Subject: Knife switch for our distribution cabinets

We build low-voltage distribution cabinets and need a three-pole knife switch-disconnector, worked by a handle outside the right-hand wall. Fitters use it to isolate a feeder, often under load. They want to see the open contacts from the front before they touch anything.

It must carry 250 A at up to 690 V, 50 Hz, and meet IEC 60947-3 with 8 kV impulse and 8 kA for one second. Allow 7,000 operating cycles and at most 50 W of heat. The cabinet is closed, indoors and at up to 40 °C. It is serviced yearly.

It goes on a flat back plate with four M6 screws at 166 mm across by 50 mm high. Our copper bars are 25 mm wide and stand edge-on to the plate, 54 mm in front of it to their centre. Each has an 11 mm hole, 12.5 mm from its end. They arrive at 44 mm pitch, in two rows with the holes 138 mm apart, centred on the screws. The door leaves 110 mm of depth. The outer face of the side wall is 120 mm from the middle pole; we will cut its hole to suit. One person holds the switch up while starting the screws, so keep it under 1.7 kg.

Contact speed must not depend on the hand. The handle should turn no more than 90 degrees, need less than 100 N, survive 180 N against its end stops and leave 25 mm for fingers. It must pull off without tools. On a closed switch it must never point forward, which our people read as "open". Metal that can be touched outside must be earthed.

We plan 30,000 a year at a works cost of €30. Our switchgear works does its own presswork and moulding. Its moulds can have two side slides at most, and its assembly benches have no welding or brazing.

Regards,
Cabinet purchasing

# The design

**What the ratings and the cabinet fix**

- Continuous current: I aim for 3.5 A/mm² at most in full copper sections.
- Fault: 8 kA in 75 mm² is 107 A/mm². In one second that heats copper by about 65 K (107² × 0.02 ÷ 3.45).
- Insulation: 8 kV calls for 8 mm of clearance. I take 12.5 mm of creepage.
- Abuse: 180 N at 141 mm from the shaft is 25 N·m on the stops.

**Choosing the layout**

| Question | Option | Result |
|---|---|---|
| Contact motion | Hinged 53 mm blade, one break | Swung 68°, it reaches 49 mm forward. With 14.5 mm for an arc chute, depth is 54 + 49 + 14.5 = 118 mm. Too deep |
| | **Blades through a central rotor, two breaks** | The tips reach only 26.5 mm; depth is 95 mm |
| Frame | Steel plate with insulators | A 181 × 160 × 2 plate weighs 455 g, against about 200 g for two brackets. That makes about 1.8 kg before any insulators. Too heavy |
| | One moulding | Shaft bore, windows and terminal pockets need more than two slides |
| | **Housings stacked along the rotor** | Every opening lies on a seam, so no slides |
| Throw | Handle fixed to the rotor | Cheapest, but a slow hand draws a slow arc |
| | One sprung roller | The same energy puts about 690 N sideways on the shaft |
| | **Two opposed sprung rollers on a cam** | Side forces cancel |

**Fitting a 44 mm bar pitch between the feet**

At 44 mm pole pitch the outer face of each bracket would stand 81.5 mm from the centre. The screws are at 83 mm, so there would be no room for their heads. I set the poles at 39 mm, which brings that face to 74 mm, and crank the outer terminals outward by 5 mm. Each terminal shape serves above and, turned half a turn, below.

**The current path**

Terminals are 25 × 3 mm: 250/75 = 3.3 A/mm². Beside the tie rod about 52 mm² remains, or 4.8 A/mm², for a few millimetres. There the one-second fault gives about 137 K (154² × 0.02 ÷ 3.45), less what spreads into the wider copper. Each pole has two blades of 40.5 mm², so 3.1 A/mm².

An open pair stands 2.2 mm apart, held by a locator plate. The 3 mm knife spreads each blade by 0.4 mm against a leaf spring, for about 28 N a face. Parallel currents also pull the pair together in a fault. Open, each break has about 11 mm of air. An 11 mm wide front window shows the front tips of the open blades.

The copper is bare or tinned, not silvered. That serves the cost but relies on grease at the yearly service.

**Killing the arc**

A horn on the upper knife hands the arc to a steel runner 2.7 mm from the terminal. Five steel plates then split and cool it. A front wall of clear polycarbonate shields the door side, where laminate would hide the upper break, and gas leaves at the top. The lower break has no chute; cross walls run on behind the housing to part the phases.

**Making the speed independent of the hand**

The handle turns 80°, the cam 125° and the rotor 68°. The cam has 45° of play in the driver and 57° in the rotor. The contacts therefore neither meet nor part until the cam passes its crest, near 75°; then the springs throw them.

Each spring rises from about 200 to 345 N over 4.3 mm, so the pair stores 2 × 272 N × 4.3 mm = 2.3 J. Greased contact drag is about 12 × 28 N × 0.0225 m × 0.15 = 1.1 N·m. I estimate 2.7 N·m or more from the cam while they slide.

The driver's arm stops on walls in the right housing. Separate keys stop the rotor, so the blades take no blow.

**Reaching through the wall**

A 25 × 2.5 mm tube carries the drive out. It is fluted onto the driver's square post in one press stroke and staked, since welding is ruled out. A straight lever would leave 15 mm for fingers. Leaning it 11° gives 29 mm at the tightest place of the grip without a longer tube.

The lever's square stub plugs into the tube behind a ball catch. One cut corner on the stub passes the tube's key, so on the open switch the lever goes in forward alone. A second, for parking it upright, would leave it only 10° from the closed position and free to be thrown rearward. A small knob would not do: the estimated 7 N·m needs 280 N at 25 mm.

**Insulating the tie rods**

Two M4 rods clamp the stack and pass through the terminals in moulded spigots. Creepage is 11 mm along the spigot plus 1.7 mm across its end, 12.7 mm in all. The seams stay 0.2 mm open so that the rods grip the copper.

**Materials and processes at 30,000 a year**

| Pieces | Material | Process and what it asks |
|---|---|---|
| Housings | SMC | Pressed along the rotor axis; 0.5° draft |
| Rotor | SMC | Pressed along the blade openings; a slide at each end |
| Locators | BMC | Pressed flat; the tool sets the thickness |
| Terminals, blades | Copper ETP | Stamped; bend radius one thickness |
| Contact leaves | Stainless spring steel 301 | Stamped from hard strip and overbent |
| Splitter and end plates, runners | Steel DC01 | Stamped and blackened |
| Chute cheeks | G10 laminate | Routed; round-ended slots |
| Chute fronts | Clear polycarbonate sheet | Routed |
| Brackets | Steel S355 | Stamped, bent, zinc plated |
| Cam, driver, rollers, lever stub | Sintered steel | Steps along one axis; cross holes drilled |
| Bush | Sintered bronze | Oil filled |
| Followers | PA6-GF30 V0 | Injection moulded |
| Index springs | Spring steel | Coiled; ends ground |
| Tube | Steel S355 | Sawn, plated, fluted by press |
| Lever | PA6-GF30 over C45 core | Core stamped and hardened, then overmoulded |

Sintering replaces milling for the cam, driver and stub, and the two middle housings share one tool. Both choices serve the €30. Dowel pins, ball plunger, wave washer, shim, rivets, rods and fasteners are bought.

**Building it from left to right**

1. Rivet each runner to its end plate. Set plates and front wall between the cheeks of each chute and stake the plates' tabs.
2. Stand the left housing on its bracket; add terminals, chute and next housing, pole by pole. The rotor goes in before the last pole.
3. Build bush, driver, pin, washers and tube into the right bracket.
4. Lay in the cam and the greased followers with a jig, then close with the bracket.
5. Fit and tighten the rods.
6. From behind, turn each locator into the rotor, then add blades and leaves.
7. Fit the earth bolt and plug the lever into the open switch. It must point forward: the stub's square tenon also fits the lever's core a quarter turn wrong, and such a lever could point forward on a closed switch.

**Check against the brief**

The model that follows doesn't have the lifting spring, the padlock device or the terminal shrouds asked for below, and all three hold up its release.

| Target | Verdict |
|---|---|
| 250 A, 690 V, 8 kV, 8 kA, IEC 60947-3 | To be tested, as is switching under load; the buyer has still to name the utilisation category |
| 50 W | To be tested; estimate 45 W, mostly in the contacts |
| 7,000 cycles | To be tested |
| Closed cabinet, 40 °C | To be tested in the temperature-rise run |
| Open contacts visible from the front | Partly met: three windows show the front tips of the open blades, and the upper breaks show through the chutes' clear front walls and the plates' notches; the rotor hides the lower ones. The buyer must say whether one visible break per pole is enough. How the clear walls stand arc and soot is to be tested |
| Screws, bars | Met: 166 × 50; 44 pitch, rows 138 apart, 54 from the plate. Open: the bars lie on the terminals' right faces, so they sit 1.5 mm plus half their thickness right of centre; the buyer has to confirm that they can |
| Depth 110 mm | Met, 95 mm |
| 1.7 kg | Met as modelled, about 1.53 kg; that leaves 0.17 kg for the lifting spring, padlock device and shrouds |
| Speed independent of the hand | Met by the free play; speed to be measured |
| Travel 90° | Met, 80° |
| 100 N | To be tested; estimate 35 to 50 N |
| 180 N on the stops | To be tested; driver arm at about 240 MPa |
| 25 mm for fingers | Met, 29 mm |
| Off without tools | Met: only the ball catch holds it, and a pull frees that |
| Never forward when closed | Missed with welded contacts: the lever could still come down to just over 20° above forward. In normal use the key rules it out. A light spring must lift the shaft through its free play, to about 68° (125 − 57); its force has to be worked out against the lever's weight and the cam's hold when open |
| Outside metal earthed | Path through wave washer, bush and bracket; resistance to be tested |
| Two slides, no welding or brazing | Met: two slides for the rotor, none for the other mouldings; no joint is welded or brazed |
| €30 | Not costed; pieces, bought parts and assembly have to be added up before release |

Weak spots I accept, save where a change is asked for:

- The rotor takes an estimated 1.3 J at its closing stop with little to spare. This stays open until the stop keys' fatigue over 7,000 blows is worked out. Stronger springs must not be fitted.
- Dry contacts roughly double the drag, so cam, rollers and contacts need grease.
- The lever can't be parked. On an open switch it reaches about 100 mm past the door (54 + 157 − 110) unless it is taken off.
- M10 joints need a second spanner.
- Locking off and touch protection are missed: the switch is open (IP00) and has no padlock eye. It needs a padlock device that holds the shaft against 25 N·m, at the open stop only, and terminal shrouds that leave the chutes' vents and the lower breaks' rear openings free; their cost and weight have to be worked out.

design.py (build123d, millimetres) builds the pieces and their assembly, and ends with product, the parts list, where each made piece names the folder of its shop programs. Its other words: bodies: what moves as one, the first standing still; joins: how the copies of a body hold; joints: a tree, each at 0 in the pose drawn; after: joints that move first; holds_by: the pair that keeps a setting, or hand, or load; flexible: thin and springy; stops: copies that meet at the end of a range; followers: pushed along until they touch; springs: their two ends; order: each copy with the way it comes from, and how far; show: about six seconds of the product at work; stands: false if it is held, hung or bolted down; mounted: what a wall, door or bench holds; comes_out: pulls right out; pushed: stays until it is moved on; bends: pressed aside as the other moves; yearly: how many are made in a year; spec: the ratings, loads, sizes and flows of such a product; turn: leaves its place by turning; tools: tool points with their payload. Part 1 of 2:

FILE: design.py
"""Three-pole knife switch-disconnector, 250 A, with a plug-in side lever. It stands open."""
from math import cos, radians, sin, sqrt, tan

from build123d import *


# Most pieces are drawn with Z along the rotor, X to the rear and Y upward.
AXIS_Z = 81.5
PITCH = 39
POLES = (-PITCH, 0, PITCH)
SIDES = [(pole, side) for pole in POLES for side in (-1, 1)]
THROW, CAM_TURN, ROTOR_TURN = 80, 125, 68  # of the lever, the cam and the blades
DRAFT = 0.5

# Housing
WIDTH, DEPTH, HEIGHT, CORNER, WALL = 150, 40, 88, 4, 3
END_L = WIDTH / 2 - 1.5 * PITCH
CHAMBER_H, FLOOR_R = 58, 1
SLEEVE_R, SLEEVE_L, SLEEVE_TIE = 18.5, 9, 24
CORINGS = ((7.5, 35.5), (-7.5, -35.5))
RECESS_BACK, RECESS_SILL, LEDGE_FOOT = -15, 10, 16
BARRIER_BACK, BARRIER_FOOT, BARRIER_TOP = 36, -38, 20  # the cross walls run on behind, between the lower arcs
WINDOW_W, WINDOW_SILL = 11, -25
HATCH_W = 17  # rear opening through which the contacts are fitted
RODS = ((-5, 36), (5, -36))
ROD_HOLE, ROD_L, ROD_END = 4.5, 168, 82.5
SPIGOT_D, SPIGOT_L = 8.8, 11  # sleeves each rod through the terminal and laps the seam
SEAM_GAP = 0.2  # the seams stay open, so that each rod clamps its row of terminals
RIM = 3

# Brackets
BRACKET_T, BRACKET_H, BRACKET_FRONT, BRACKET_BACK = 2, 81, -17, 54
BRACKET_X = WIDTH / 2 - RIM
FOOT_L, FOOT_R, FOOT_BEND, NOSE_R = 18.5, 5, 1.6, 2
SLOT_W, SLOTS_X, SLOTS_Z = 7, 166, 50  # four M6 screws
EARTH_AT = 43  # an M6 earth bolt in the right bracket; the rods bond the left one
BRACKET_HOLES = ((18, 12, 5), (EARTH_AT, 0, 6.6))
LEFT_EYE = 24
DOWEL_D, DOWELS = 5, ((-11.5, 26), (14, -33))  # moulded pegs locate the right bracket and its bush

# Terminals: each is a bar end 25 with its first hole only, for a bar or a lug M10
BAR_W, BAR_T, BAR_HOLE, BAR_END = 25, 3, 11, 12.5
SHOULDER, KNIFE_EDGE, KNIFE_BACK = 48, 19.5, 16
NECK_FRONT, NECK, KNIFE_TOP, SPIGOT_HOLE, EYE_R = -10, 42.5, 40, 9.1, 7.6  # copper passes on both sides of the rod
KNIFE_NOSE, HORN_FRONT, HORN_FOOT, HORN_TOP = (-7.7, 18.3), -12, 24.4, 27.5  # the horn leads the arc to the runner
CRANK, CRANK_AT, CRANK_ANGLE = 5, 46, 45

# Rotor and moving contacts
ROTOR_D, BEARING_D, END_FLOAT = 32.7, 33, 0.2
STOP_R, STOP_ANGLE = 13.5, 30  # two keys in the left bearing stop the rotor
HOLLOW_D, HOLLOW_TOP, HOLLOW_L = 22, 4, 20
POCKET_L, POCKET_W, ROTOR_WEB = 14, 9, 5  # coring between the poles
OPENING_W, OPENING_H, OPENING_R = 16, 17, 0.8
BLADE_L, BLADE_T, BLADE_FLAT, LIP, LIP_ANGLE, BLADE_R = 53, 2.5, 8.4, 2.6, 20, 2
PEG_D, PEG_H, PEG_AT = 3.2, 1, 17  # half-sheared: a peg inside, a seat for the leaf outside
LOCATOR_T = BAR_T - 0.8  # the knife spreads the open blades by the difference
LEAF_T, LEAF_W, LEAF_R, LEAF_TIP, LEAF_CROWN, HOOK_L, HOOK_ANGLE = 0.5, 15, 2, 2, 5, 2.4, 50
LEAF_FREE = 6  # degrees of preload in each arm, for about 30 N at each closed contact
LEAF_END = Vector(PEG_AT + 0.6, LOCATOR_T / 2 + BLADE_T - PEG_H - (OPENING_W - LEAF_T) / 2 + LEAF_T / 2 * cos(radians(HOOK_ANGLE)))
LEAF_KNEE, LEAF_HEEL = LEAF_END - Vector(HOOK_L, 0).rotate(Axis.Z, -HOOK_ANGLE), Vector(LEAF_CROWN, 0)

# Arc chutes
CHUTE_W, CHUTE_T, CHUTE_FRONT, CHUTE_BACK, CHUTE_FOOT, CHUTE_TOP = 24, 1, -41, -14.3, 14, 47
TAIL_FOOT, CHUTE_PEG, CHUTE_PEGS = 18.7, 4, ((-6, 23.6), (10, 23.6))
SHIELD_Y, SHIELD_TAB, SHIELD_TABS, SHIELD_SLIT, SHIELD_R = -38.5, 4, (20, 41), 0.6, 0.6
FAN = (27, 32, 37, 42, 47)  # the plates lie on rays from the rotor's axis
PLATE_T, PLATE_IN, PLATE_OUT, END_PLATE_OUT = 1, 25, 44.5, 49
TAB_W, TABS, TAB_HEAD, TAB_SLOT_L, TAB_SLOT_W = 1.6, (27.5, 42), 0.4, 2.2, 1.2
NOTCH_ROOT, NOTCH_THROAT, NOTCH_MOUTH = (1.5, 38), (5.8, 29), (7, PLATE_IN)  # off centre; every other plate is turned over
RUNNER_TIP, RUNNER_ROOT = 32.5, 41  # a tongue toward the knife's horn
RIVET_D, RIVETS = 2, ((-6, 45.5), (6, 45.5))

# Snap mechanism. The driver winds the cam up to its peak, near 75 degrees, against two sprung rollers. The cam's dogs have free play
# in the driver and in the rotor: the contacts neither meet nor part before the peak, and past it the springs throw them ahead of the hand
MECH_X, MECH_D, LIP_T = 55.4, 30, 2
MECH_L, CAM_X = BRACKET_X - MECH_X, (BRACKET_X + MECH_X) / 2
TILT = -12  # the followers' line passes clear of the rods
CAM = ((-16, 8.7, 10), (57, 12, 16.5), (75, 13.9, 15.5), (98, 13, 7.5), (116, 9.7, 30))  # angle, reach, next arc's radius; steep while the contacts slide
CAM_T, CAM_TIP, CAM_REST, CAM_LIFT = 7, 1.2, 13.5, 4.3
DOG_AT, DOG_ANGLE, DOG_IN, DOG_OUT, DOG_L, DOG_R, JAW_D = 156, 40, 6.3, 10.5, 4, 0.5, 22
PIVOT_D, PIVOT_L, PIVOT_X, PIVOT_HOLE = 8, 32, 52, 7.98
ROLLER_D, ROLLER_T, AXLE_D, AXLE_L = 8, 6, 2.5, 14
FOLLOWER_W, FOLLOWER_L, FOLLOWER_NOSE, FOLLOWER_HIP = 21, 12.5, 1.5, 1.7  # from the roller's axle
SPRING_D, SPRING_WIRE, SPRING_COILS, SPRING_FITTED, SPRING_FREE = 16, 2.4, 4, 23, 29
SPRING_SEAT = CAM_REST + ROLLER_D / 2
DRIVER_X, DRIVER_T, STOP_ARM_L, STOP_ARM_W = BRACKET_X - 0.2, 4.2, 25, 9
JOURNAL_D, BUSH_D, COLLAR_D, COLLAR_T = 19, 23, 26, 1.5
JOURNAL_PLAY = 0.16  # the bush's bore closes by up to 0.09 when it is pressed in
WAVE_T, WAVE_H, SHIM_T = 0.3, 1, 0.5  # the wave washer earths the shaft through the bush
WAVE_X = BRACKET_X + BRACKET_T + COLLAR_T
SQUARE, SQUARE_R = 14, 1.5

# Extension and lever
TUBE_D = 25
TUBE_T, TUBE_L, POST_L, FLUTE_L, FLUTE_W, FLUTE_SLOPE = 2.5, 58.5, 16, 21, 8, 40
TUBE_X = WAVE_X + WAVE_H + SHIM_T
PIP_D, PIP_H, PIP_X, PIPS = 4, 1.2, TUBE_X + 10, (0, -90)  # the two rear flutes are staked into holes in the driver's post
KEY_R, KEY_AT = 8.2, 5  # a dent in the lower rear lobe passes only the stub's one cut corner
FLANGE_D, FLANGE_T = 31, 3
LEVER_T, LEVER_W, TIP_T, TIP_W = 10, 19, 17.5, 28
LEVER_X = TUBE_X + TUBE_L + FLANGE_T + LEVER_T / 2
KNEE, LEAN = 13.5, 11
COLLAR_AT, CORE_L, LEVER_L, PIN_HOLES = 63, 105, 145, ((32, 6), (93, 7))  # from the knee
PANEL_L, PANEL_W, GRIP_POCKET_AT, GRIP_WALL, SKIN = 52, 12, 70, 2.7, 1.8
CORE_T, CORE_W, CORE_R, CORE_EYE, CORE_HOLE = 4, 14, 8, 25, 11.1
STUB_L, TENON, TENON_L, SCREW_D, SCREW_DEPTH = 39, 11, CORE_T - 0.4, 6, 13
STUB_BOSS, STUB_NOSE, STUB_TAPER = 19, 5, 20
PLUNGER_D, PLUNGER_L, PLUNGER_AT, BALL_D, BALL_OUT = 5, 12, 29.5, 3, 0.9
ARM = Pos(KNEE, 0, 0) * Rot(0, -LEAN, 0)  # the lever's arm, seen from its hub
HUB = Plane(ARM.inverse())

ON_BASE = (Align.CENTER, Align.CENTER, Align.MIN)


def span(x0, y0, x1, y1):
    """The corners of a rectangle."""
    return (x0, y0), (x1, y0), (x1, y1), (x0, y1)


def profile(corners):
    """A face through corners (x, y) or (x, y, radius), counter-clockwise."""
    with BuildSketch() as face:
        Polygon(*[c[:2] for c in corners], align=None)
        for x, y, radius in (c for c in corners if len(c) == 3):
            fillet(face.vertices().sort_by_distance((x, y, 0))[0], radius)
    return face.sketch


def both_sides(corners):
    """The right half of an outline, completed by its mirror image."""
    return [*corners, *[(-c[0], *c[1:]) for c in reversed(corners)]]


def sectors(inner, outer, width, middle):
    """Two opposite sectors of a ring."""
    with BuildSketch() as pair:
        for turn in (0, 180):
            Polygon((0, 0), *[Vector(3 * outer, 0).rotate(Axis.Z, middle + turn + side * width / 2) for side in (-1, 1)], align=None)
            Circle(inner, mode=Mode.SUBTRACT)
        Circle(outer, mode=Mode.INTERSECT)
    return pair.sketch


def dog_gaps(turn, spare=1):
    """The room for the cam's dogs in a piece that turns only so far while the cam makes its whole turn."""
    play = CAM_TURN - turn
    return sectors(DOG_IN - 0.3, JAW_D / 2 + 1, DOG_ANGLE + play + spare, DOG_AT - play / 2)


def bent(middle, thickness, radius):
    """The section of a bent strip, from its middle line and inside radius."""
    with BuildSketch() as section:
        with BuildLine():
            FilletPolyline(*middle, radius=radius + thickness / 2)
        trace(line_width=thickness)
    return section.sketch


def steel(sketch, mouth, floor, draft=DRAFT, radius=0):
    """The room that a drafted mould core leaves, from its mouth down to its floor."""
    with BuildPart() as core:
        extrude(sketch, amount=mouth - floor, taper=draft)
        if radius:
            fillet(core.edges().group_by(Axis.Z)[-1], radius)
    return core.part.mirror(Plane.XY.offset(mouth / 2))


def bores(length, rotor=True):
    """The rods' holes and the rotor's bearing, narrowest at the cross wall."""
    flare = length * tan(radians(DRAFT))
    with BuildPart() as holes:
        with Locations(*RODS):
            Cone(ROD_HOLE / 2, ROD_HOLE / 2 + flare, length, align=ON_BASE)
        if rotor:
            Cone(BEARING_D / 2, BEARING_D / 2 + 2 * flare, length, align=ON_BASE)
    return holes.part


def terminal_outline(top=AXIS_Z, shoulder=SHOULDER):
    front, z = RODS[0][0] - EYE_R, RODS[0][1]
    flat = EYE_R * tan(radians(22.5))
    root = flat + NECK_FRONT - front
    return [(*KNIFE_NOSE, 1.5), (-2, KNIFE_EDGE, 5), (KNIFE_BACK, KNIFE_EDGE, 5), (KNIFE_BACK, KNIFE_TOP, 2), (BAR_W / 2, NECK, 2),
            (BAR_W / 2, top, 1.5), (-BAR_W / 2, top, 1.5), (-BAR_W / 2, shoulder), (NECK_FRONT, shoulder),
            (NECK_FRONT, z + root, 1.5), (front, z + flat, 5), (front, z - flat, 5), (NECK_FRONT, z - root, 1.5),  # eye round the rod
            (NECK_FRONT, HORN_TOP + 1, 1.5), (HORN_FRONT, HORN_TOP, 1.5), (HORN_FRONT, HORN_FOOT, 2)]


def shell(length):
    """The outside of a housing, from the middle of its cross wall."""
    with BuildPart() as block:
        with BuildSketch():
            RectangleRounded(DEPTH, HEIGHT, CORNER)
        extrude(amount=length, taper=DRAFT)
        extrude(profile([(0, BARRIER_FOOT), (BARRIER_BACK, BARRIER_FOOT, CORNER), (BARRIER_BACK, BARRIER_TOP, CORNER), (0, BARRIER_TOP)]), amount=WALL / 2)
    return block.part


def bearing_sleeve(floor):
    """The sleeve and its ties to the side walls, rounded into the cross wall."""
    outlines = Face(Wire.make_circle(SLEEVE_R)), Face.make_rect(DEPTH - 4, SLEEVE_TIE)
    with BuildPart() as sleeve:
        for outline in outlines:
            with BuildPart():
                Box(DEPTH - 0.5, CHAMBER_H, floor, align=ON_BASE)
                extrude(Pos(0, 0, floor) * outline, amount=SLEEVE_L, taper=DRAFT)
                fillet(faces().filter_by(Plane.XY).sort_by(Axis.Z)[1].inner_wires()[0].edges(), FLOOR_R)
    return sleeve.part


def half_pole(seam, shallow=False):
    """Half a contact chamber, from the middle of the cross wall to the seam. A shallow one leaves room for the mechanism."""
    floor, seat = WALL / 2, (PITCH - CHUTE_W) / 2 - CHUTE_T - 0.2
    ledge, roof, wall = seat - TAB_HEAD - 0.1, CHAMBER_H / 2, CHUTE_BACK + 0.3
    with BuildPart() as half:
        add(shell(seam))
        with BuildSketch(mode=Mode.PRIVATE) as rooms:
            RectangleRounded(DEPTH - 2 * WALL, CHAMBER_H, 2)
            with Locations(*CORINGS):
                RectangleRounded(10, 7, 2)
        add(steel(rooms.sketch, seam, ledge if shallow else floor, radius=FLOOR_R), mode=Mode.SUBTRACT)
        add(bearing_sleeve(floor))
        with BuildSketch(Plane.XY.offset(floor)):  # ledge beside the chute
            Polygon(*span(1 - DEPTH / 2, LEDGE_FOOT, RECESS_BACK + WALL, CHAMBER_H / 2 + 1), align=None)
        extrude(amount=ledge - floor, taper=DRAFT)
        with Locations(*CHUTE_PEGS):
            Cone(3.5, 3.3, seat, align=ON_BASE)
            Cylinder(CHUTE_PEG / 2, seat + 2.5, align=ON_BASE)
        recess = profile(span(-DEPTH, RECESS_SILL, RECESS_BACK, HEIGHT))
        add(steel(recess, seam, floor), mode=Mode.SUBTRACT)
        add(steel(recess.rotate(Axis.Z, 180), seam, ledge), mode=Mode.SUBTRACT)  # vent for the lower break
        add(steel(profile([(-DEPTH, roof - CORNER), (wall + 2.5, roof - CORNER), (wall + 2.5, roof - 0.5), (wall, roof + 4), (wall, HEIGHT), (-DEPTH, HEIGHT)]),
                  seam, ledge), mode=Mode.SUBTRACT)
        for way, width in ((1, WINDOW_W), (-1, HATCH_W)):
            side = (PITCH - width) / 2
            with BuildSketch(Plane((-way * DEPTH / 2, 0, 0), x_dir=(0, way, 0), z_dir=(way, 0, 0))):
                add(profile([(WINDOW_SILL, side, 1.5), (CHUTE_FOOT, side), (CHUTE_FOOT, seam), (WINDOW_SILL - 0.2, seam)]))
            extrude(amount=WALL + 1, mode=Mode.SUBTRACT)
    return half.part


def spigot_half():
    """The left half of a pole, with the pockets that hold its terminals."""
    floor = (PITCH - BAR_T) / 2
    seam = floor + BAR_T - SEAM_GAP
    with BuildPart() as half:
        add(half_pole(seam))
        with BuildSketch(Plane.XY.offset(floor)):
            with PolarLocations(0, 2):
                add(profile(terminal_outline()))
            offset(amount=0.1, kind=Kind.INTERSECTION)
        extrude(amount=BAR_T, mode=Mode.SUBTRACT)
        with BuildSketch(Plane.XY.offset(floor)):
            with Locations(*RODS):
                Circle(SPIGOT_D / 2)
        extrude(amount=BAR_T + SPIGOT_L, taper=DRAFT)
        add(bores(seam + SPIGOT_L + 1), mode=Mode.SUBTRACT)
    return half.part


def socket_half(shallow=False):
    """The right half of a pole, which lies toward -Z."""
    seam = (PITCH - BAR_T) / 2
    with BuildPart() as half:
        add(half_pole(seam, shallow))
        with BuildSketch(mode=Mode.PRIVATE) as sockets:
            with Locations(*RODS):
                Circle(SPIGOT_D / 2 + 0.15)
        add(steel(sockets.sketch, seam, seam - SPIGOT_L - 0.5), mode=Mode.SUBTRACT)
        add(bores(seam), mode=Mode.SUBTRACT)
    return half.part.mirror(Plane.XY)


def end_half(rotor):
    """The outer side of an end housing, with a rim round the bracket."""
    with BuildPart() as half:
        add(shell(END_L))
        with BuildSketch(Plane.XY.offset(END_L)):
            with Locations((BRACKET_FRONT - 0.2, 0)):
                RectangleRounded(2 * DEPTH, BRACKET_H + 0.4, NOSE_R, align=(Align.MIN, Align.CENTER))
        extrude(amount=-RIM, mode=Mode.SUBTRACT)
        add(bores(END_L, rotor), mode=Mode.SUBTRACT)
    return half.part


def make_left_housing():
    with BuildSketch() as coring:
        Rectangle(DEPTH - 9, HEIGHT - 12)
        Rectangle(DEPTH, BEARING_D, mode=Mode.SUBTRACT)
        Circle(SLEEVE_R, mode=Mode.SUBTRACT)
        with Locations(*RODS):
            Circle(5.5, mode=Mode.SUBTRACT)
        fillet(coring.vertices().group_by(Axis.Y)[0] + coring.vertices().group_by(Axis.Y)[-1], 1.5)
    with BuildPart() as housing:
        add(end_half(rotor=True))
        add(steel(coring.sketch, END_L - RIM, WALL / 2), mode=Mode.SUBTRACT)
        extrude(sectors(STOP_R, SLEEVE_R - 1, STOP_ANGLE, -ROTOR_TURN / 2), amount=END_L - RIM, taper=DRAFT)
        mirror(about=Plane.XY, mode=Mode.REPLACE)
        add(spigot_half())
    return housing.part


def make_middle_housing():
    with BuildPart() as housing:
        add(spigot_half())
        add(socket_half())
    return housing.part


def mechanism_room():
    """The cam's room with the followers' guides and the springs' nests, and the way through to the rotor."""
    guide, end = FOLLOWER_W / 2 + 0.3, CAM_REST + CAM_LIFT + FOLLOWER_L + 0.6
    nest, seat = SPRING_D / 2 + 0.4, SPRING_SEAT + SPRING_FITTED + 0.15
    floor = MECH_X - 1.5 * PITCH
    with BuildSketch() as outline:
        Circle(MECH_D / 2)
        RectangleRounded(2 * guide, 2 * end, 0.5, rotation=TILT)
        RectangleRounded(2 * nest, 2 * seat, 0.4, rotation=TILT)
    with BuildPart() as room:
        add(steel(outline.sketch, END_L, floor))
        with Locations((0, 0, floor - LIP_T)):
            Cylinder(JAW_D / 2 + 0.5, LIP_T, align=ON_BASE)
    return room.part


def make_right_housing():
    face = END_L - RIM
    near, far = (Vector(x, STOP_ARM_W / 2 + 0.05).rotate(Axis.Z, THROW / 2) for x in (0, STOP_ARM_L + 1))
    sweep = profile([(near.X, -near.Y), (far.X, -far.Y), (DEPTH, -far.Y), (DEPTH, far.Y), (far.X, far.Y), (near.X, near.Y)])
    with BuildPart() as housing:
        add(socket_half(shallow=True))
        add(end_half(rotor=False))
        with Locations((0, 0, MECH_X - LIP_T - 1.5 * PITCH)):  # a lip limits the rotor's end float
            Cylinder(BEARING_D / 2 + 1, MECH_L, align=ON_BASE)
        add(mechanism_room(), mode=Mode.SUBTRACT)
        add(steel(sweep.rotate(Axis.Z, TILT), face, face - DRIVER_T - 0.6), mode=Mode.SUBTRACT)  # its flanks stop the driver's arm
        with Locations(*[(*dowel, face) for dowel in DOWELS]):
            Cylinder(DOWEL_D / 2 - 0.1, BRACKET_T, align=ON_BASE)
    return housing.part


def make_right_bracket(eye=BUSH_D, dowels=DOWELS):
    middle, back = BRACKET_T / 2, BRACKET_BACK - BRACKET_T / 2
    with BuildPart() as bracket:
        with BuildSketch(Plane.XZ):
            add(bent([(BRACKET_FRONT, middle), (back, middle), (back, FOOT_L)], BRACKET_T, FOOT_BEND))
        extrude(amount=BRACKET_H / 2, both=True)
        fillet(bracket.edges().filter_by(Axis.X).group_by(Axis.Z)[-1], FOOT_R)
        fillet(bracket.edges().filter_by(Axis.Z).group_by(Axis.X)[0], NOSE_R)
        for x, y, d in ((0, 0, eye), *BRACKET_HOLES, *[(*rod, ROD_HOLE) for rod in RODS], *[(*dowel, DOWEL_D) for dowel in dowels]):
            with Locations((x, y)):
                Hole(d / 2)
        with BuildSketch(Plane.YZ.offset(BRACKET_BACK)):
            with GridLocations(SLOTS_Z, 0, 2, 1):
                SlotCenterPoint((0, FOOT_L), (0, SLOTS_X / 2 - BRACKET_X), SLOT_W)
        extrude(amount=-BRACKET_T, mode=Mode.SUBTRACT)
    return bracket.part


def make_left_bracket():
    return make_right_bracket(LEFT_EYE, ()).mirror(Plane.XY)


def make_straight_terminal():
    with BuildPart() as terminal:
        extrude(profile(terminal_outline()), amount=BAR_T / 2, both=True)
        with Locations((0, AXIS_Z - BAR_END)):
            Hole(BAR_HOLE / 2)
        with Locations(RODS[0]):
            Hole(SPIGOT_HOLE / 2)
    return terminal.part


def make_right_terminal():
    knee = CRANK_AT + CRANK / tan(radians(CRANK_ANGLE))
    with BuildPart() as terminal:
        with BuildSketch(Plane.YZ):
            add(bent([(0, 0), (CRANK_AT, 0), (knee, CRANK), (AXIS_Z + 1, CRANK)], BAR_T, BAR_T))
        extrude(amount=BAR_W, both=True)
        extrude(profile(terminal_outline(shoulder=HEIGHT / 2)), amount=2 * CRANK, both=True, mode=Mode.INTERSECT)
        with Locations(Pos(NECK_FRONT, CRANK_AT) * Rot(CRANK_ANGLE, 0, 0) * Pos(0, SHOULDER - CRANK_AT)):  # the shoulder lies on the slope
            Box(BAR_W, 4.6, 5.2, align=(Align.MAX, Align.MAX, Align.CENTER), mode=Mode.SUBTRACT)
        with Locations((0, AXIS_Z - BAR_END)):
            Hole(BAR_HOLE / 2)
        with Locations(RODS[0]):
            Hole(SPIGOT_HOLE / 2)
    return terminal.part


def make_left_terminal():
    return make_right_terminal().mirror(Plane.XY)


def make_rotor():
    left, right, end = END_FLOAT - BRACKET_X, MECH_X - LIP_T - END_FLOAT, CAM_X - CAM_T / 2 - 0.3
    with BuildPart() as opening:
        with BuildSketch(Plane.YZ):
            RectangleRounded(OPENING_H, OPENING_W, OPENING_R)
        extrude(amount=ROTOR_D / 2 + 1, taper=-DRAFT)
    with BuildPart() as coring:
        with BuildSketch(Plane.YZ.offset(ROTOR_WEB / 2)):
            with GridLocations(0, PITCH, 1, 2):
                SlotOverall(POCKET_L, POCKET_W, rotation=90)
        extrude(amount=ROTOR_D / 2, taper=-1)
    with BuildSketch() as hollow:
        Circle(HOLLOW_D / 2)
        Polygon(*span(-ROTOR_D, HOLLOW_TOP, ROTOR_D, ROTOR_D), align=None, mode=Mode.SUBTRACT)
    with BuildPart() as rotor:
        with Locations((0, 0, left)):
            Cylinder(ROTOR_D / 2, right - left, align=ON_BASE)
        with PolarLocations(0, 2):
            add(coring.part, mode=Mode.SUBTRACT)
            with Locations(*[(0, 0, pole) for pole in POLES]):
                add(opening.part, mode=Mode.SUBTRACT)
        add(steel(hollow.sketch, -left, -left - HOLLOW_L).mirror(Plane.XY), mode=Mode.SUBTRACT)
        notches = sectors(STOP_R - 0.2, ROTOR_D, STOP_ANGLE + ROTOR_TURN, 0)  # for the stop keys
        extrude(Pos(0, 0, left) * notches, amount=END_L - RIM + END_FLOAT, mode=Mode.SUBTRACT)
        with BuildSketch(Plane.XY.offset(right)):  # jaws for the cam's dogs and a bearing for the pivot pin
            Circle(JAW_D / 2)
        extrude(amount=end - right, taper=DRAFT)
        add(steel(dog_gaps(ROTOR_TURN, spare=2), end, end - DOG_L - 0.3), mode=Mode.SUBTRACT)  # the driver, not the rotor, stops the cam
        with Locations((0, 0, PIVOT_X - 0.7)):
            Cone(PIVOT_D / 2 + 0.1, PIVOT_D / 2 + 0.2, 10, align=ON_BASE, mode=Mode.SUBTRACT)
    return rotor.part


def make_blade():
    a, middle = radians(LIP_ANGLE), BLADE_T / 2
    setback = (BLADE_T + middle) * tan(a / 2)
    knee, lip = BLADE_FLAT / 2 + setback, LIP + setback
    with BuildPart() as blade:
        with BuildSketch(Plane.YZ):  # both edges flare, to lead the knife in
            add(bent(both_sides([(knee + lip * cos(a), middle + lip * sin(a)), (knee, middle)]), BLADE_T, BLADE_T))
        extrude(amount=BLADE_L / 2, both=True)
        ends = blade.edges().filter_by(lambda e: abs(e.length - BLADE_T) < 0.01 and abs(e.center().Y) > knee + 1)
        fillet(ends, BLADE_R)
        with GridLocations(2 * PEG_AT, 0, 2, 1):
            Cylinder(PEG_D / 2, 2 * PEG_H)
            with Locations((0, 0, BLADE_T)):
                Cylinder(PEG_D / 2, 2 * PEG_H, mode=Mode.SUBTRACT)
    return blade.part


def locator_outline():
    """Its ears straddle the rotor, and its forks the blades' pegs."""
    waist, fork = OPENING_H / 2 - 0.2, PEG_D / 2 + 0.15
    shoulder, ear = sqrt(ROTOR_D ** 2 - OPENING_H ** 2) / 2 + 0.05, OPENING_H / 2 + 1.5
    upper = [(PEG_AT - fork, fork, 1), (PEG_AT + 0.5, fork, 0.5), (PEG_AT + 0.5, BLADE_FLAT / 2, 2), (shoulder + 2, ear, 1.5), (shoulder, ear, 0.5), (shoulder, waist)]
    return both_sides([*[(x, -y, *radius) for x, y, *radius in reversed(upper)], *upper])


def make_locator():
    with BuildPart() as locator:
        extrude(profile(locator_outline()), amount=LOCATOR_T / 2, both=True)
    return locator.part


def leaf_outline(neck, reach):
    return both_sides([(LEAF_CROWN, -LEAF_W / 2, 2), (neck, -LEAF_TIP / 2, 2), (reach, -LEAF_TIP / 2, 0.3),
                       (reach, LEAF_TIP / 2, 0.3), (neck, LEAF_TIP / 2, 2), (LEAF_CROWN, LEAF_W / 2, 2)])


def make_contact_leaf():
    with BuildPart() as leaf:
        with BuildSketch(Plane.XZ):  # two heels bear on the rotor and hold the blades square; the hooked tips stand in the blade's seats
            add(bent(both_sides([(p.X, p.Y) for p in (LEAF_END, LEAF_KNEE, LEAF_HEEL)]), LEAF_T, LEAF_R))
        extrude(amount=LEAF_W, both=True)
        extrude(profile(leaf_outline(LEAF_KNEE.X, LEAF_END.X + 1)), amount=OPENING_W, both=True, mode=Mode.INTERSECT)
    return leaf.part


def make_chute_cheek():
    tail, under = CHUTE_PEGS[1][0] + 5, CHAMBER_H / 2 - 0.5
    with BuildPart() as cheek:
        with BuildSketch():
            Polygon(*span(CHUTE_FRONT, CHUTE_FOOT, CHUTE_BACK, CHUTE_TOP), align=None)
            Polygon(*span(CHUTE_BACK, TAIL_FOOT, tail, under), align=None)
            with Locations(*CHUTE_PEGS):
                Circle(CHUTE_PEG / 2 + 0.15, mode=Mode.SUBTRACT)
            with Locations(*[Rot(0, 0, a) * Pos(0, r) for a in FAN for r in TABS]):
                SlotOverall(TAB_SLOT_L, TAB_SLOT_W, rotation=90, mode=Mode.SUBTRACT)
            with Locations(*[(SHIELD_Y, z) for z in SHIELD_TABS]):
                SlotOverall(SHIELD_TAB + 2 * SHIELD_R + 0.5, CHUTE_T + 0.3, rotation=90, mode=Mode.SUBTRACT)
        extrude(amount=CHUTE_T / 2, both=True)
    return cheek.part


def make_chute_front():
    edge, tip, half = CHUTE_W / 2, CHUTE_W / 2 + CHUTE_T + TAB_HEAD, SHIELD_TAB / 2
    tabs = [corner for z, below, over in zip(SHIELD_TABS, (edge, edge - SHIELD_SLIT), (edge - SHIELD_SLIT, edge))
            for corner in ((below, z - half, SHIELD_R), (tip, z - half), (tip, z + half), (over, z + half, SHIELD_R))]
    with BuildPart() as front:
        extrude(profile(both_sides([(edge, CHUTE_FOOT), *tabs, (edge, CHUTE_TOP)])), amount=CHUTE_T / 2, both=True)
    return front.part


def splitter_outline(out, proud=0):
    """proud: how far the tabs stand out of the cheeks before they are staked."""
    edge = CHUTE_W / 2
    tabs = [corner for r in TABS for corner in span(edge, r - TAB_W / 2, edge + CHUTE_T + proud, r + TAB_W / 2)]
    return [(*NOTCH_ROOT, 1), *both_sides([(*NOTCH_THROAT, 2), (*NOTCH_MOUTH, 0.5), (edge, PLATE_IN, 0.5), *tabs, (edge, out, 0.5)])]


def make_splitter_plate(out=PLATE_OUT):
    with BuildPart() as plate:
        extrude(profile(splitter_outline(out)), amount=PLATE_T / 2, both=True)
        for side in (-1, 1):
            with BuildSketch(Plane.YZ.offset(side * (CHUTE_W / 2 + CHUTE_T))):  # heads, staked along the plate
                with Locations(*[(r, 0) for r in TABS]):
                    SlotOverall(TAB_SLOT_L + 0.7, TAB_SLOT_W)
            extrude(amount=side * TAB_HEAD)
    return plate.part


def make_end_plate():
    with BuildPart() as plate:
        add(make_splitter_plate(END_PLATE_OUT))
        with Locations(*RIVETS):
            Hole(RIVET_D / 2 + 0.05)
    return plate.part


def runner_outline():
    edge, top = CHUTE_W / 2 - 0.5, END_PLATE_OUT
    return both_sides([(3, RUNNER_TIP, 2), (5, RUNNER_ROOT, 1), (edge, RUNNER_ROOT, 1), (edge, top, 0.5), (6.5, top, 0.5), (5.5, top - 0.6, 0.5)])


def make_arc_runner():
    with BuildPart() as runner:
        extrude(profile(runner_outline()), amount=PLATE_T / 2, both=True)
        with Locations(*RIVETS):
            Hole(RIVET_D / 2 + 0.05)
    return runner.part


def make_index_cam():
    corners = [Vector(reach, 0).rotate(Axis.Z, 90 + TILT + angle + turn) for turn in (0, 180) for angle, reach, _ in CAM]
    with BuildPart() as cam:
        with BuildSketch() as lobes:
            with BuildLine():
                for start, end, (*_, radius) in zip(corners, corners[1:] + corners[:1], 2 * CAM):
                    RadiusArc(start, end, -radius)
            make_face()
            fillet(lobes.vertices(), CAM_TIP)
        extrude(amount=CAM_T / 2, both=True)
        extrude(sectors(DOG_IN, DOG_OUT, DOG_ANGLE, DOG_AT), amount=CAM_T / 2 + DOG_L, both=True)
        fillet(cam.edges(Select.NEW), DOG_R)
        Hole(PIVOT_D / 2 + 0.1)
    return cam.part


def driver_blank():
    with BuildPart() as driver:
        with BuildSketch():  # jaws for the cam's dogs, and the stop arm
            Circle(JAW_D / 2)
            RectangleRounded(STOP_ARM_L, STOP_ARM_W, 1, rotation=TILT + THROW / 2, align=(Align.MIN, Align.CENTER))
            add(dog_gaps(THROW), mode=Mode.SUBTRACT)
        extrude(amount=-DRIVER_T)
        Cylinder((JOURNAL_D - JOURNAL_PLAY) / 2, TUBE_X - DRIVER_X, align=ON_BASE)
        with BuildSketch(Plane.XY.offset(TUBE_X - DRIVER_X)):
            RectangleRounded(SQUARE, SQUARE, SQUARE_R, rotation=45)
        extrude(amount=POST_L)
    return driver.part


def make_driver():
    with BuildPart() as driver:
        add(driver_blank())
        Hole(PIVOT_HOLE / 2, PIVOT_X + PIVOT_L - DRIVER_X)
        with Locations(*[Pos(0, 0, PIP_X - DRIVER_X) * Rot(0, 0, 45 + a) * Rot(0, 90, 0) * Pos(0, 0, SQUARE / 2) for a in PIPS]):
            Hole(PIP_D / 2, 2 * PIP_H)
            with Locations(Pos(0, 0, -2 * PIP_H) * Rot(180, 0, 0)):  # the drill's point
                Cone(PIP_D / 2, 0, 0.3 * PIP_D, align=ON_BASE, mode=Mode.SUBTRACT)
    return driver.part


def make_bush():
    with BuildPart() as bush:
        add(ring(BUSH_D + 0.08, JOURNAL_D, WAVE_X - DRIVER_X))
        with Locations((0, 0, WAVE_X - COLLAR_T - DRIVER_X)):
            add(ring(COLLAR_D, JOURNAL_D, COLLAR_T))
    return bush.part


def make_follower():
    gap, width, bevel = SPRING_D / 2 + 0.4, MECH_L - 0.3, FOLLOWER_HIP + FOLLOWER_NOSE
    with BuildPart() as follower:
        with BuildSketch(Plane.XY.offset(FOLLOWER_HIP)):
            Rectangle(FOLLOWER_W, width)
        extrude(amount=FOLLOWER_L - FOLLOWER_HIP, taper=DRAFT)
        with BuildSketch(Plane.XY.offset(FOLLOWER_HIP)):  # the nose is bevelled to clear the driver's arm
            Rectangle(FOLLOWER_W, width)
        with BuildSketch(Plane.XY.offset(-FOLLOWER_NOSE)):
            Rectangle(FOLLOWER_W - 2 * bevel / tan(radians(THROW / 2)), width - 0.1)
        loft()
        add(steel(profile(span(-gap, -MECH_L, gap, MECH_L)), FOLLOWER_L, ROLLER_D / 2, radius=0.3), mode=Mode.SUBTRACT)
        with BuildSketch(Plane.XY.offset(FOLLOWER_HIP)):
            RectangleRounded(ROLLER_D + 0.6, ROLLER_T + 0.4, 0.3)
        extrude(amount=ROLLER_D, both=True, taper=-DRAFT, mode=Mode.SUBTRACT)
        with BuildSketch(Plane.XZ):  # the cam keeps the axle in this open seat
            SlotCenterPoint((0, -FOLLOWER_NOSE), (0, 0), AXLE_D)
        extrude(amount=AXLE_L / 2 + 0.05, both=True, mode=Mode.SUBTRACT)
    return follower.part


def make_roller():
    with BuildPart() as roller:
        Cylinder(ROLLER_D / 2, ROLLER_T)
        Hole(AXLE_D / 2 + 0.05)
    return roller.part


def make_pin(diameter, length):
    with BuildPart() as pin:
        Cylinder(diameter / 2, length)
        chamfer(pin.edges().filter_by(GeomType.CIRCLE), 0.3)
    return pin.part


def make_wave_washer():
    rise = (WAVE_H - WAVE_T) / 2
    rims = [Edge.make_spline([Vector(r, 0, rise + rise * cos(radians(3 * a))).rotate(Axis.Z, a) for a in range(0, 360, 10)], periodic=True)
            for r in (JOURNAL_D / 2 + 0.25, COLLAR_D / 2 - 0.25)]
    with BuildPart() as washer:
        extrude(Face.make_surface_from_curves(*rims), amount=WAVE_T, dir=(0, 0, 1))
    return washer.part


def ring(outside, inside, height):
    with BuildPart() as part:
        Cylinder(outside / 2, height, align=ON_BASE)
        Hole(inside / 2)
    return part.part


def make_index_spring():
    return ring(SPRING_D, SPRING_D - 2 * SPRING_WIRE, SPRING_FITTED)


def fluted(under):
    """The solid that lies so far under the tube's outside. The outer flutes leave the lever's stub play."""
    high = 5
    width = FLUTE_W + 2 * under * tan(radians(45 - FLUTE_SLOPE / 2)) + 2 * high * tan(radians(FLUTE_SLOPE))
    with BuildPart() as jaw:
        with BuildSketch():
            SlotCenterToCenter(2 * FLUTE_L - FLUTE_W, width)
        extrude(amount=high, taper=FLUTE_SLOPE)
        fillet(jaw.edges().group_by(Axis.Z)[-1], 2 + under)
    with BuildPart() as solid:
        Cylinder(TUBE_D / 2 - under, TUBE_L, align=ON_BASE)
        for z, start, play in ((POST_L - FLUTE_L, 0, 0), (TUBE_L, 45, 0.1)):
            with Locations(*[Rot(0, 0, start + a) * Pos(SQUARE / 2 + play + TUBE_T - under + high, 0, z) * Rot(0, -90, 0) for a in range(0, 360, 90)]):
                add(jaw.part, mode=Mode.SUBTRACT)
        skin = solid.faces().sort_by(SortBy.AREA)[-1]
        rims = {edge for face in solid.faces() if face != skin and 0.1 < face.center().Z < TUBE_L - 0.1 for edge in face.edges()}
        fillet([edge for edge in skin.edges() if edge in rims], 3 - under)
    return solid.part


def make_extension_tube():
    with BuildPart() as tube:
        add(fluted(0))
        add(fluted(TUBE_T), mode=Mode.SUBTRACT)
        with Locations((0, 0, TUBE_L - 2.5)):  # the mandrel's root coins a lead-in for the stub's ball
            Cone(SQUARE / 2, SQUARE / 2 + 1.3, 2.5, align=ON_BASE, mode=Mode.SUBTRACT)
        with Locations(*[Pos(0, 0, PIP_X - TUBE_X) * Rot(0, 0, a) * Rot(0, 90, 0) * Pos(0, 0, SQUARE / 2) for a in PIPS]):
            Cylinder(PIP_D / 2, 2 * PIP_H)
            with Locations((0, 0, TUBE_T)):
                Cylinder(PIP_D / 2, 2 * PIP_H, mode=Mode.SUBTRACT)
        with Locations(Pos(0, -KEY_R, TUBE_L - KEY_AT) * Rot(90, 0, 0)):  # the key
            Cone(1.5, 3.5, TUBE_T, align=ON_BASE)
            with Locations((0, 0, TUBE_T)):
                Cone(1, 3, TUBE_T, align=ON_BASE, mode=Mode.SUBTRACT)
    return tube.part


def make_lever_core():
    with BuildPart() as core:
        with BuildSketch(Plane.XZ):
            add(bent([(HUB.origin.X, HUB.origin.Z), (0, 0), (CORE_L, 0)], CORE_T, CORE_R))
        extrude(amount=CORE_W / 2, both=True)
        fillet(core.edges().filter_by(Axis.Z).group_by(Axis.X)[-1], CORE_T / 2)
        with BuildSketch(HUB):
            Circle(CORE_EYE / 2)
        extrude(amount=CORE_T / 2, both=True)
        with BuildSketch(HUB):
            RectangleRounded(CORE_HOLE, CORE_HOLE, SQUARE_R)
        extrude(amount=CORE_T, both=True, mode=Mode.SUBTRACT)
    return core.part


def grip(start, inset, *radius):
    """The outline of the lever's grip from start outward, or of a pocket in it."""
    end, nose = LEVER_L - inset, TIP_W / 2 - inset - 2
    near, far = (LEVER_W / 2 - inset + (TIP_W - LEVER_W) / 2 * (x - COLLAR_AT) / (LEVER_L - COLLAR_AT) for x in (start, end))
    return profile([(start, -near, *radius), (end, -far, nose), (end, far, nose), (start, near, *radius)])


def lever_body():
    """The lever with its core in it: X along the arm from the knee, Z outward."""
    skin = CORE_T / 2 + SKIN
    with BuildSketch() as panel:
        with Locations((PIN_HOLES[0][0], 0)):
            SlotOverall(PANEL_L, PANEL_W)
    with BuildPart() as lever:
        extrude(grip(COLLAR_AT, 0), amount=TIP_T, taper=1)
        split(bisect_by=Plane((COLLAR_AT, 0, LEVER_T / 2), z_dir=((TIP_T - LEVER_T) / 2, 0, COLLAR_AT - LEVER_L)))
        fillet(lever.faces().sort_by(Axis.Z)[-1].edges().sort_by(Axis.X)[1:], 0.8)
        shank = extrude(profile(span(-3, -LEVER_W / 2, COLLAR_AT - 0.5, LEVER_W / 2)), amount=LEVER_T / 2, taper=1, mode=Mode.PRIVATE)
        add(shank.fillet(0.8, shank.edges().group_by(Axis.Z)[-1].filter_by(lambda e: e.length > LEVER_W)))
        with BuildSketch():
            with Locations((COLLAR_AT, 0)):
                SlotOverall(LEVER_W + 3, 2.6, rotation=90)
        collar = extrude(amount=LEVER_T / 2 + 1.5, taper=1, mode=Mode.PRIVATE)
        add(collar.fillet(1, collar.edges().group_by(Axis.Z)[-1]))
        add(steel(panel.sketch, TIP_T, skin, 1, 0.6), mode=Mode.SUBTRACT)
        add(steel(grip(GRIP_POCKET_AT, GRIP_WALL, PANEL_W / 2), TIP_T, GRIP_WALL / 2, 1, 0.8), mode=Mode.SUBTRACT)
        extrude(profile(span(GRIP_POCKET_AT - 1, 0.2 - LEVER_W / 2, CORE_L + SKIN, LEVER_W / 2 - 0.2)), amount=skin, taper=1)  # skin over the core
        for x, d in PIN_HOLES:  # left by the pins that hold the core in the mould
            with Locations((x, 0, CORE_T / 2)):
                Cone(d / 2 - 0.1, d / 2, 2, align=ON_BASE, mode=Mode.SUBTRACT)
        mirror(about=Plane.XY)
        for side in (-1, 1):
            with BuildSketch(HUB):
                Circle(FLANGE_D / 2)
            with BuildSketch(Plane(Pos(0, 0, side * LEVER_T / 2 / cos(radians(LEAN))) * HUB.location)):
                Circle(FLANGE_D / 2 - 0.1)
            loft()
        split(bisect_by=HUB.offset(-LEVER_T / 2))
        with Locations(HUB.offset(CORE_T / 2), HUB.offset(-CORE_T / 2).reverse()):  # the core's eye lies bare
            Cone(9.75, 11, 5, align=ON_BASE, mode=Mode.SUBTRACT)
    return lever.part


def make_lever():
    with BuildPart() as lever:
        add(lever_body())
        add(make_lever_core(), mode=Mode.SUBTRACT)
        with Locations(HUB):
            Box(CORE_HOLE + 1, CORE_HOLE + 1, LEVER_T, mode=Mode.SUBTRACT)
    return lever.part


def stub_blank():
    face, rim = (CORE_T - LEVER_T) / 2, FLANGE_D / 2
    back = face - FLANGE_T
    with BuildPart() as stub:
        with BuildSketch(Plane.XY.offset(STUB_NOSE - STUB_L).reverse()):  # tapered nose
            Rectangle(SQUARE - 0.4, SQUARE - 0.4)
        extrude(amount=STUB_NOSE, taper=STUB_TAPER)
        Box(SQUARE, SQUARE, STUB_L - STUB_NOSE, align=(Align.CENTER, Align.CENTER, Align.MAX))
        with BuildSketch():  # one corner is cut to pass the tube's key
            RectangleRounded(SQUARE, SQUARE, SQUARE_R)
            with Locations(Rot(0, 0, -45) * Pos(KEY_R - 0.4, 0)):
                Rectangle(SQUARE, SQUARE, align=(Align.MIN, Align.CENTER), mode=Mode.SUBTRACT)
        extrude(amount=-STUB_L, mode=Mode.INTERSECT)
        with BuildSketch(Plane.XZ):  # the flange, and a boss for the lever's core
            Polygon((0, back), (rim - 1.2, back), (rim - 0.3, back + 0.6), (rim, back + 0.6), (rim, face), (STUB_BOSS / 2, face), (STUB_BOSS / 2, 0), (0, 0), align=None)
        revolve()
        with BuildSketch():
            RectangleRounded(TENON, TENON, SQUARE_R)
        extrude(amount=TENON_L)
    return stub.part


def make_lever_stub():
    with BuildPart() as stub:
        add(stub_blank())
        with Locations(stub.faces().sort_by(Axis.Z)[-1]):
            CounterBoreHole(2.5, SCREW_D / 2, SCREW_DEPTH, SCREW_DEPTH + 3)
        with Locations(Pos(0, 0, -PLUNGER_AT) * Rot(90, 0, 0)):
            Hole(PLUNGER_D / 2)
    return stub.part


def make_plunger_body():
    with BuildPart() as body:
        with Locations((0, 0, -PLUNGER_L / 2)):
            Cylinder(PLUNGER_D / 2, PLUNGER_L)
        chamfer(body.edges().filter_by(GeomType.CIRCLE), 0.4)
        Hole(BALL_D / 2 - 0.04, 1)
        with Locations((0, 0, -3.8)):
            Cylinder(BALL_D / 2 + 0.05, 7.2, mode=Mode.SUBTRACT)
        with Locations((0, 0, -PLUNGER_L)):
            Box(2 * PLUNGER_D, 0.8, 1.8, mode=Mode.SUBTRACT)
    return body.part


def make_plunger_ball():
    with BuildPart() as ball:
        with Locations((0, 0, BALL_OUT - BALL_D / 2)):
            Sphere(BALL_D / 2)
    return ball.part


def make_hub_screw():
    with BuildPart() as screw:
        with BuildSketch(Plane.XZ):
            with BuildLine():
                Polyline((2.4, 3.3), (0, 3.3), (0, -12), (SCREW_D / 2, -12), (SCREW_D / 2, 0), (5.25, 0), (5.25, 0.5))
                RadiusArc((5.25, 0.5), (2.4, 3.3), -6)
            make_face()
        revolve()
        with BuildSketch(Plane.XY.offset(3.3)):
            RegularPolygon(2, 6, major_radius=False)
        extrude(amount=-2.1, mode=Mode.SUBTRACT)
    return screw.part


def make_tie_rod():
    with BuildPart() as rod:
        Cylinder(2, ROD_L, align=(Align.CENTER, Align.CENTER, Align.MAX))
        chamfer(rod.edges().filter_by(GeomType.CIRCLE), 0.45)
    return rod.part


def hexagon(flats, height):
    with BuildPart() as part:
        Cylinder(0.585 * flats, height, align=ON_BASE)
        chamfer(part.edges().filter_by(GeomType.CIRCLE), 0.5)
        with BuildSketch():
            RegularPolygon(flats / 2, 6, major_radius=False, rotation=15)
        extrude(amount=height, mode=Mode.INTERSECT)
    return part.part


def make_nut(thread=4, flats=7, height=3.2):
    with BuildPart() as nut:
        add(hexagon(flats, height))
        Hole(thread / 2)
    return nut.part


def make_earth_bolt():
    with BuildPart() as bolt:
        add(hexagon(10, 4))
        Cylinder(3, 16, align=(Align.CENTER, Align.CENTER, Align.MAX))
        chamfer(bolt.edges().sort_by(Axis.Z)[0], 0.6)
    return bolt.part


def make_spring_washer(outside=7.6, section=1.5, height=0.9):
    with BuildPart() as washer:
        add(ring(outside, outside - 2 * section, height))
        with Locations(Location((outside / 2, 0, height / 2), (30, 0, 0))):
            Box(outside / 2, 0.3, 4 * height, mode=Mode.SUBTRACT)
    return washer.part


def make_rivet():
    with BuildPart() as rivet:
        with BuildSketch(Plane.XZ):
            with BuildLine():
                Polyline((0, 1.2), (0, -PLATE_T), (RIVET_D / 2, -PLATE_T), (RIVET_D / 2, 0), (1.75, 0))
                TangentArc((0, 1.2), (1.75, 0), tangent=(1, 0))
            make_face()
        revolve()
        mirror(about=Plane.XY.offset(-PLATE_T))
    return rivet.part


def at(x, y=0, z=0, turn=0):
    """A place measured from the rotor's axis, with Z along it."""
    return Pos(x, y, AXIS_Z + z) * Plane.YZ.location * Rot(0, 0, turn)


def facing(side, x, y=0, z=0):
    """The same, with Z to the right (1) or to the left (-1)."""
    return at(x, y, z) * Rot(90 - 90 * side, 0, 0)


def ray(x, angle):
    """A place with Y on a ray that leans forward from the upright."""
    return Pos(x, 0, AXIS_Z) * Rot(90 + angle, 0, 0)


def index(turn, distance):
    """A place on the followers' line, with Z outward."""
    return at(CAM_X, turn=TILT + turn) * Rot(-90, 0, 0) * Pos(0, 0, distance)

ROD_SEATS = [facing(side, side * (BRACKET_X + BRACKET_T), *rod) for side in (-1, 1) for rod in RODS]
EARTH_SEAT = at(BRACKET_X + BRACKET_T, EARTH_AT)
LEVER = at(LEVER_X, turn=180) * ARM  # forward, as on an open switch
STUB_X = LEVER_X - CORE_T / 2
PLUNGER = Pos(STUB_X - PLUNGER_AT, 0, AXIS_Z + SQUARE / 2)

if __name__ == "__main__":
    middle, blade, locator, leaf = make_middle_housing(), make_blade(), make_locator(), make_contact_leaf()
    left, straight, right = make_left_terminal(), make_straight_terminal(), make_right_terminal()
    cheek, front, splitter, end_plate = make_chute_cheek(), make_chute_front(), make_splitter_plate(), make_end_plate()
    runner, rivet, follower, spring = make_arc_runner(), make_rivet(), make_follower(), make_index_spring()
    roller, axle = make_roller(), make_pin(AXLE_D, AXLE_L)
    rod, washer, spring_washer, nut = make_tie_rod(), ring(9, 4.3, 0.8), make_spring_washer(), make_nut()
    assembly = Compound(children=[
        at(-1.5 * PITCH) * make_left_housing(),  # Left housing-1
        *[at(side * PITCH / 2) * middle for side in (-1, 1)],  # Middle housing
        at(1.5 * PITCH) * make_right_housing(),  # Right housing-1
        at(-BRACKET_X) * make_left_bracket(),  # Left bracket-1
        at(BRACKET_X) * make_right_bracket(),  # Right bracket-1
        *[at(-PITCH, turn=turn) * left for turn in (0, 180)],  # Left terminal
        *[at(0, turn=turn) * straight for turn in (0, 180)],  # Straight terminal
        *[at(PITCH, turn=turn) * right for turn in (0, 180)],  # Right terminal
        at(0) * make_rotor(),  # Rotor-1
        *[at(pole) * locator for pole in POLES],  # Locator
        *[facing(side, pole + side * LOCATOR_T / 2) * blade for pole, side in SIDES],  # Blade
        *[facing(side, pole + side * (OPENING_W - LEAF_T) / 2) * leaf for pole, side in SIDES],  # Contact leaf
        *[at(pole + side * (CHUTE_W + CHUTE_T) / 2) * cheek for pole, side in SIDES],  # Chute cheek
        *[Pos(0, SHIELD_Y) * ray(pole, 0) * front for pole in POLES],  # Chute front
        *[ray(pole, a) * Rot(0, 180 * k, 0) * splitter for pole in POLES for k, a in enumerate(FAN[1:], 1)],  # Splitter plate
        *[ray(pole, FAN[0]) * end_plate for pole in POLES],  # End plate
        *[ray(pole, FAN[0]) * Pos(0, 0, -PLATE_T) * runner for pole in POLES],  # Arc runner
        *[ray(pole, FAN[0]) * Pos(*place, PLATE_T / 2) * rivet for pole in POLES for place in RIVETS],  # Rivet
        at(CAM_X) * make_index_cam(),  # Index cam-1
        at(DRIVER_X) * make_driver(),  # Driver-1
        at(PIVOT_X + PIVOT_L / 2) * make_pin(PIVOT_D, PIVOT_L),  # Pivot pin-1
        at(DRIVER_X) * make_bush(),  # Bush-1
        at(WAVE_X) * make_wave_washer(),  # Wave washer-1
        at(WAVE_X + WAVE_H) * ring(COLLAR_D, JOURNAL_D, SHIM_T),  # Shim-1
        *[index(turn, CAM_REST) * Rot(90, 0, 0) * roller for turn in (0, 180)],  # Roller
        *[index(turn, CAM_REST) * Rot(90, 0, 0) * axle for turn in (0, 180)],  # Roller axle
        *[index(turn, CAM_REST) * follower for turn in (0, 180)],  # Follower
        *[index(turn, SPRING_SEAT) * spring for turn in (0, 180)],  # Index spring
        at(TUBE_X, turn=45) * make_extension_tube(),  # Extension tube-1
        LEVER * make_lever(),  # Lever-1
        LEVER * make_lever_core(),  # Lever core-1
        at(STUB_X) * make_lever_stub(),  # Lever stub-1
        at(STUB_X + CORE_T) * ring(18, 6.4, 1.6),  # Hub washer-1
        at(STUB_X + CORE_T + 1.6) * make_hub_screw(),  # Hub screw-1
        PLUNGER * make_plunger_body(),  # Plunger body-1
        PLUNGER * make_plunger_ball(),  # Plunger ball-1
        *[at(ROD_END, *place) * rod for place in RODS],  # Tie rod
        *[seat * washer for seat in ROD_SEATS],  # Washer
        *[seat * Pos(0, 0, 0.8) * spring_washer for seat in ROD_SEATS],  # Spring washer
        *[seat * Pos(0, 0, 1.7) * nut for seat in ROD_SEATS],  # Nut
        facing(-1, BRACKET_X, EARTH_AT) * make_earth_bolt(),  # Earth bolt-1
        EARTH_SEAT * ring(12, 6.4, 1.6),  # Earth washer-1
        EARTH_SEAT * Pos(0, 0, 1.6) * make_spring_washer(11.8, 2.5, 1.6),  # Earth spring washer-1
        EARTH_SEAT * Pos(0, 0, 3.2) * make_nut(6, 10, 5.2),  # Earth nut-1
    ])


def made(names, material, finish, **more):
    return {name: {"folder": name.lower().replace(" ", "_"), "material": material, "finish": finish, **more} for name in names}


def copies(name, *numbers):
    return [f"{name}-{n}" for n in numbers]


def put(names, way, travel):
    return {"put": names, "from": way, "travel": travel}


RIGHT, LEFT, REAR = [1, 0, 0], [-1, 0, 0], [0, 1, 0]
TERMINALS = ("Left terminal", "Straight terminal", "Right terminal")
BRACKETS = ["Left bracket-1", "Right bracket-1"]
BLADES = [(n, pole, side, (n + 1) // 2) for n, (pole, side) in enumerate(SIDES, 1)]
FOLLOWERS = ((1, 0), (2, 180))
BEHIND_PLATE = [0, cos(radians(FAN[0])), sin(radians(FAN[0]))]


def plates(k):
    return copies("Splitter plate", *range(4 * k - 3, 4 * k + 1))


def pole_steps(k, housing):
    """Builds a chute, lays it in with the pole's terminals and shuts the chamber."""
    return [{"group": f"runner {k}", "steps": [{"put": [f"End plate-{k}"]}, put([f"Arc runner-{k}"], BEHIND_PLATE, 10),
                                               put(copies("Rivet", 2 * k - 1, 2 * k), BEHIND_PLATE, 10)]},
            {"group": f"chute {k}", "steps": [{"put": [f"Chute cheek-{2 * k - 1}"]}, put([f"@runner {k}"], RIGHT, 10),
                                              put([*plates(k), f"Chute front-{k}"], RIGHT, 10), put([f"Chute cheek-{2 * k}"], RIGHT, 10)]},
            put([f"@chute {k}", *copies(TERMINALS[k - 1], 1, 2)], RIGHT, 40), put([housing], RIGHT, 40)]


def blade_step(n, side, k):
    """A blade comes from behind. Its peg rides over the locator, which gives way with the first blade."""
    lift = side * (PEG_H / 2 + 0.1)
    beside = [f"Locator-{k}", *copies("Blade", *range(2 * k - 1, n))]
    return {"put": [f"Blade-{n}"], "path": [[lift, 0, 0], [0, 85, 0]], "aside": {name: [-lift, 0, 0] for name in beside}}


product = {
    "name": "Three-pole knife switch-disconnector 250 A",
    "yearly": 30000,
    "pieces": {
        **made(["Left housing", "Middle housing", "Right housing"], "SMC", "#f0c9a0 plastic"),
        **made(["Rotor"], "SMC", "#d8cfc6 plastic"),
        **made(["Left bracket", "Right bracket"], "structural steel S355", "zinc steel"),
        **made(TERMINALS, "copper ETP", "tin"),
        **made(["Blade"], "copper ETP", "copper"),
        **made(["Contact leaf"], "stainless spring steel 301", "stainless steel", flexible=True),
        **made(["Chute cheek"], "G10 laminate", "#d6c845 plastic"),
        **made(["Chute front"], "clear polycarbonate", "#dfe9ec plastic"),  # the upper break is seen through it
        **made(["Locator"], "BMC", "#5a2a1c plastic"),
        **made(["Splitter plate", "End plate"], "steel DC01", "blackened steel", set=True),
        **made(["Arc runner"], "steel DC01", "blackened steel"),
        **made(["Index cam", "Driver", "Roller"], "sintered steel", "bright steel"),
        **made(["Lever stub"], "sintered steel", "zinc steel"),
        **made(["Bush"], "sintered bronze", "bronze"),
        **made(["Follower"], "PA6-GF30 V0", "white plastic"),
        **made(["Index spring"], "spring steel", "blackened steel"),
        **made(["Extension tube"], "structural steel S355", "zinc steel", set=True),
        **made(["Lever core"], "steel C45", "blackened steel"),
        **made(["Lever"], "PA6-GF30", "black plastic"),
        "Pivot pin": {"bought": f"hardened dowel pin {PIVOT_D} m6 x {PIVOT_L}, steel, ISO 8734", "material": "hardened steel, 60 HRC", "finish": "ground steel", "grams": 12.6},
        "Roller axle": {"bought": f"hardened dowel pin {AXLE_D} m6 x {AXLE_L}, steel, ISO 8734", "material": "hardened steel, 60 HRC", "finish": "ground steel", "grams": 0.5},
        "Wave washer": {"bought": "wave spring washer 19.5 x 25.5 x 0.3, for 19 mm shaft, 40 N", "material": "stainless spring steel", "finish": "stainless steel",
                        "grams": 0.5, "flexible": True},
        "Shim": {"bought": "shim ring DIN 988 19 x 26 x 0.5", "material": "stainless steel", "finish": "stainless steel", "grams": 1},
        "Hub washer": {"bought": "large or penny washer ISO7093 M6, 18 x 1.6, zinc steel", "material": "mild steel", "finish": "zinc steel", "grams": 2.8},
        "Hub screw": {"bought": "ISO7380 M6x12"},
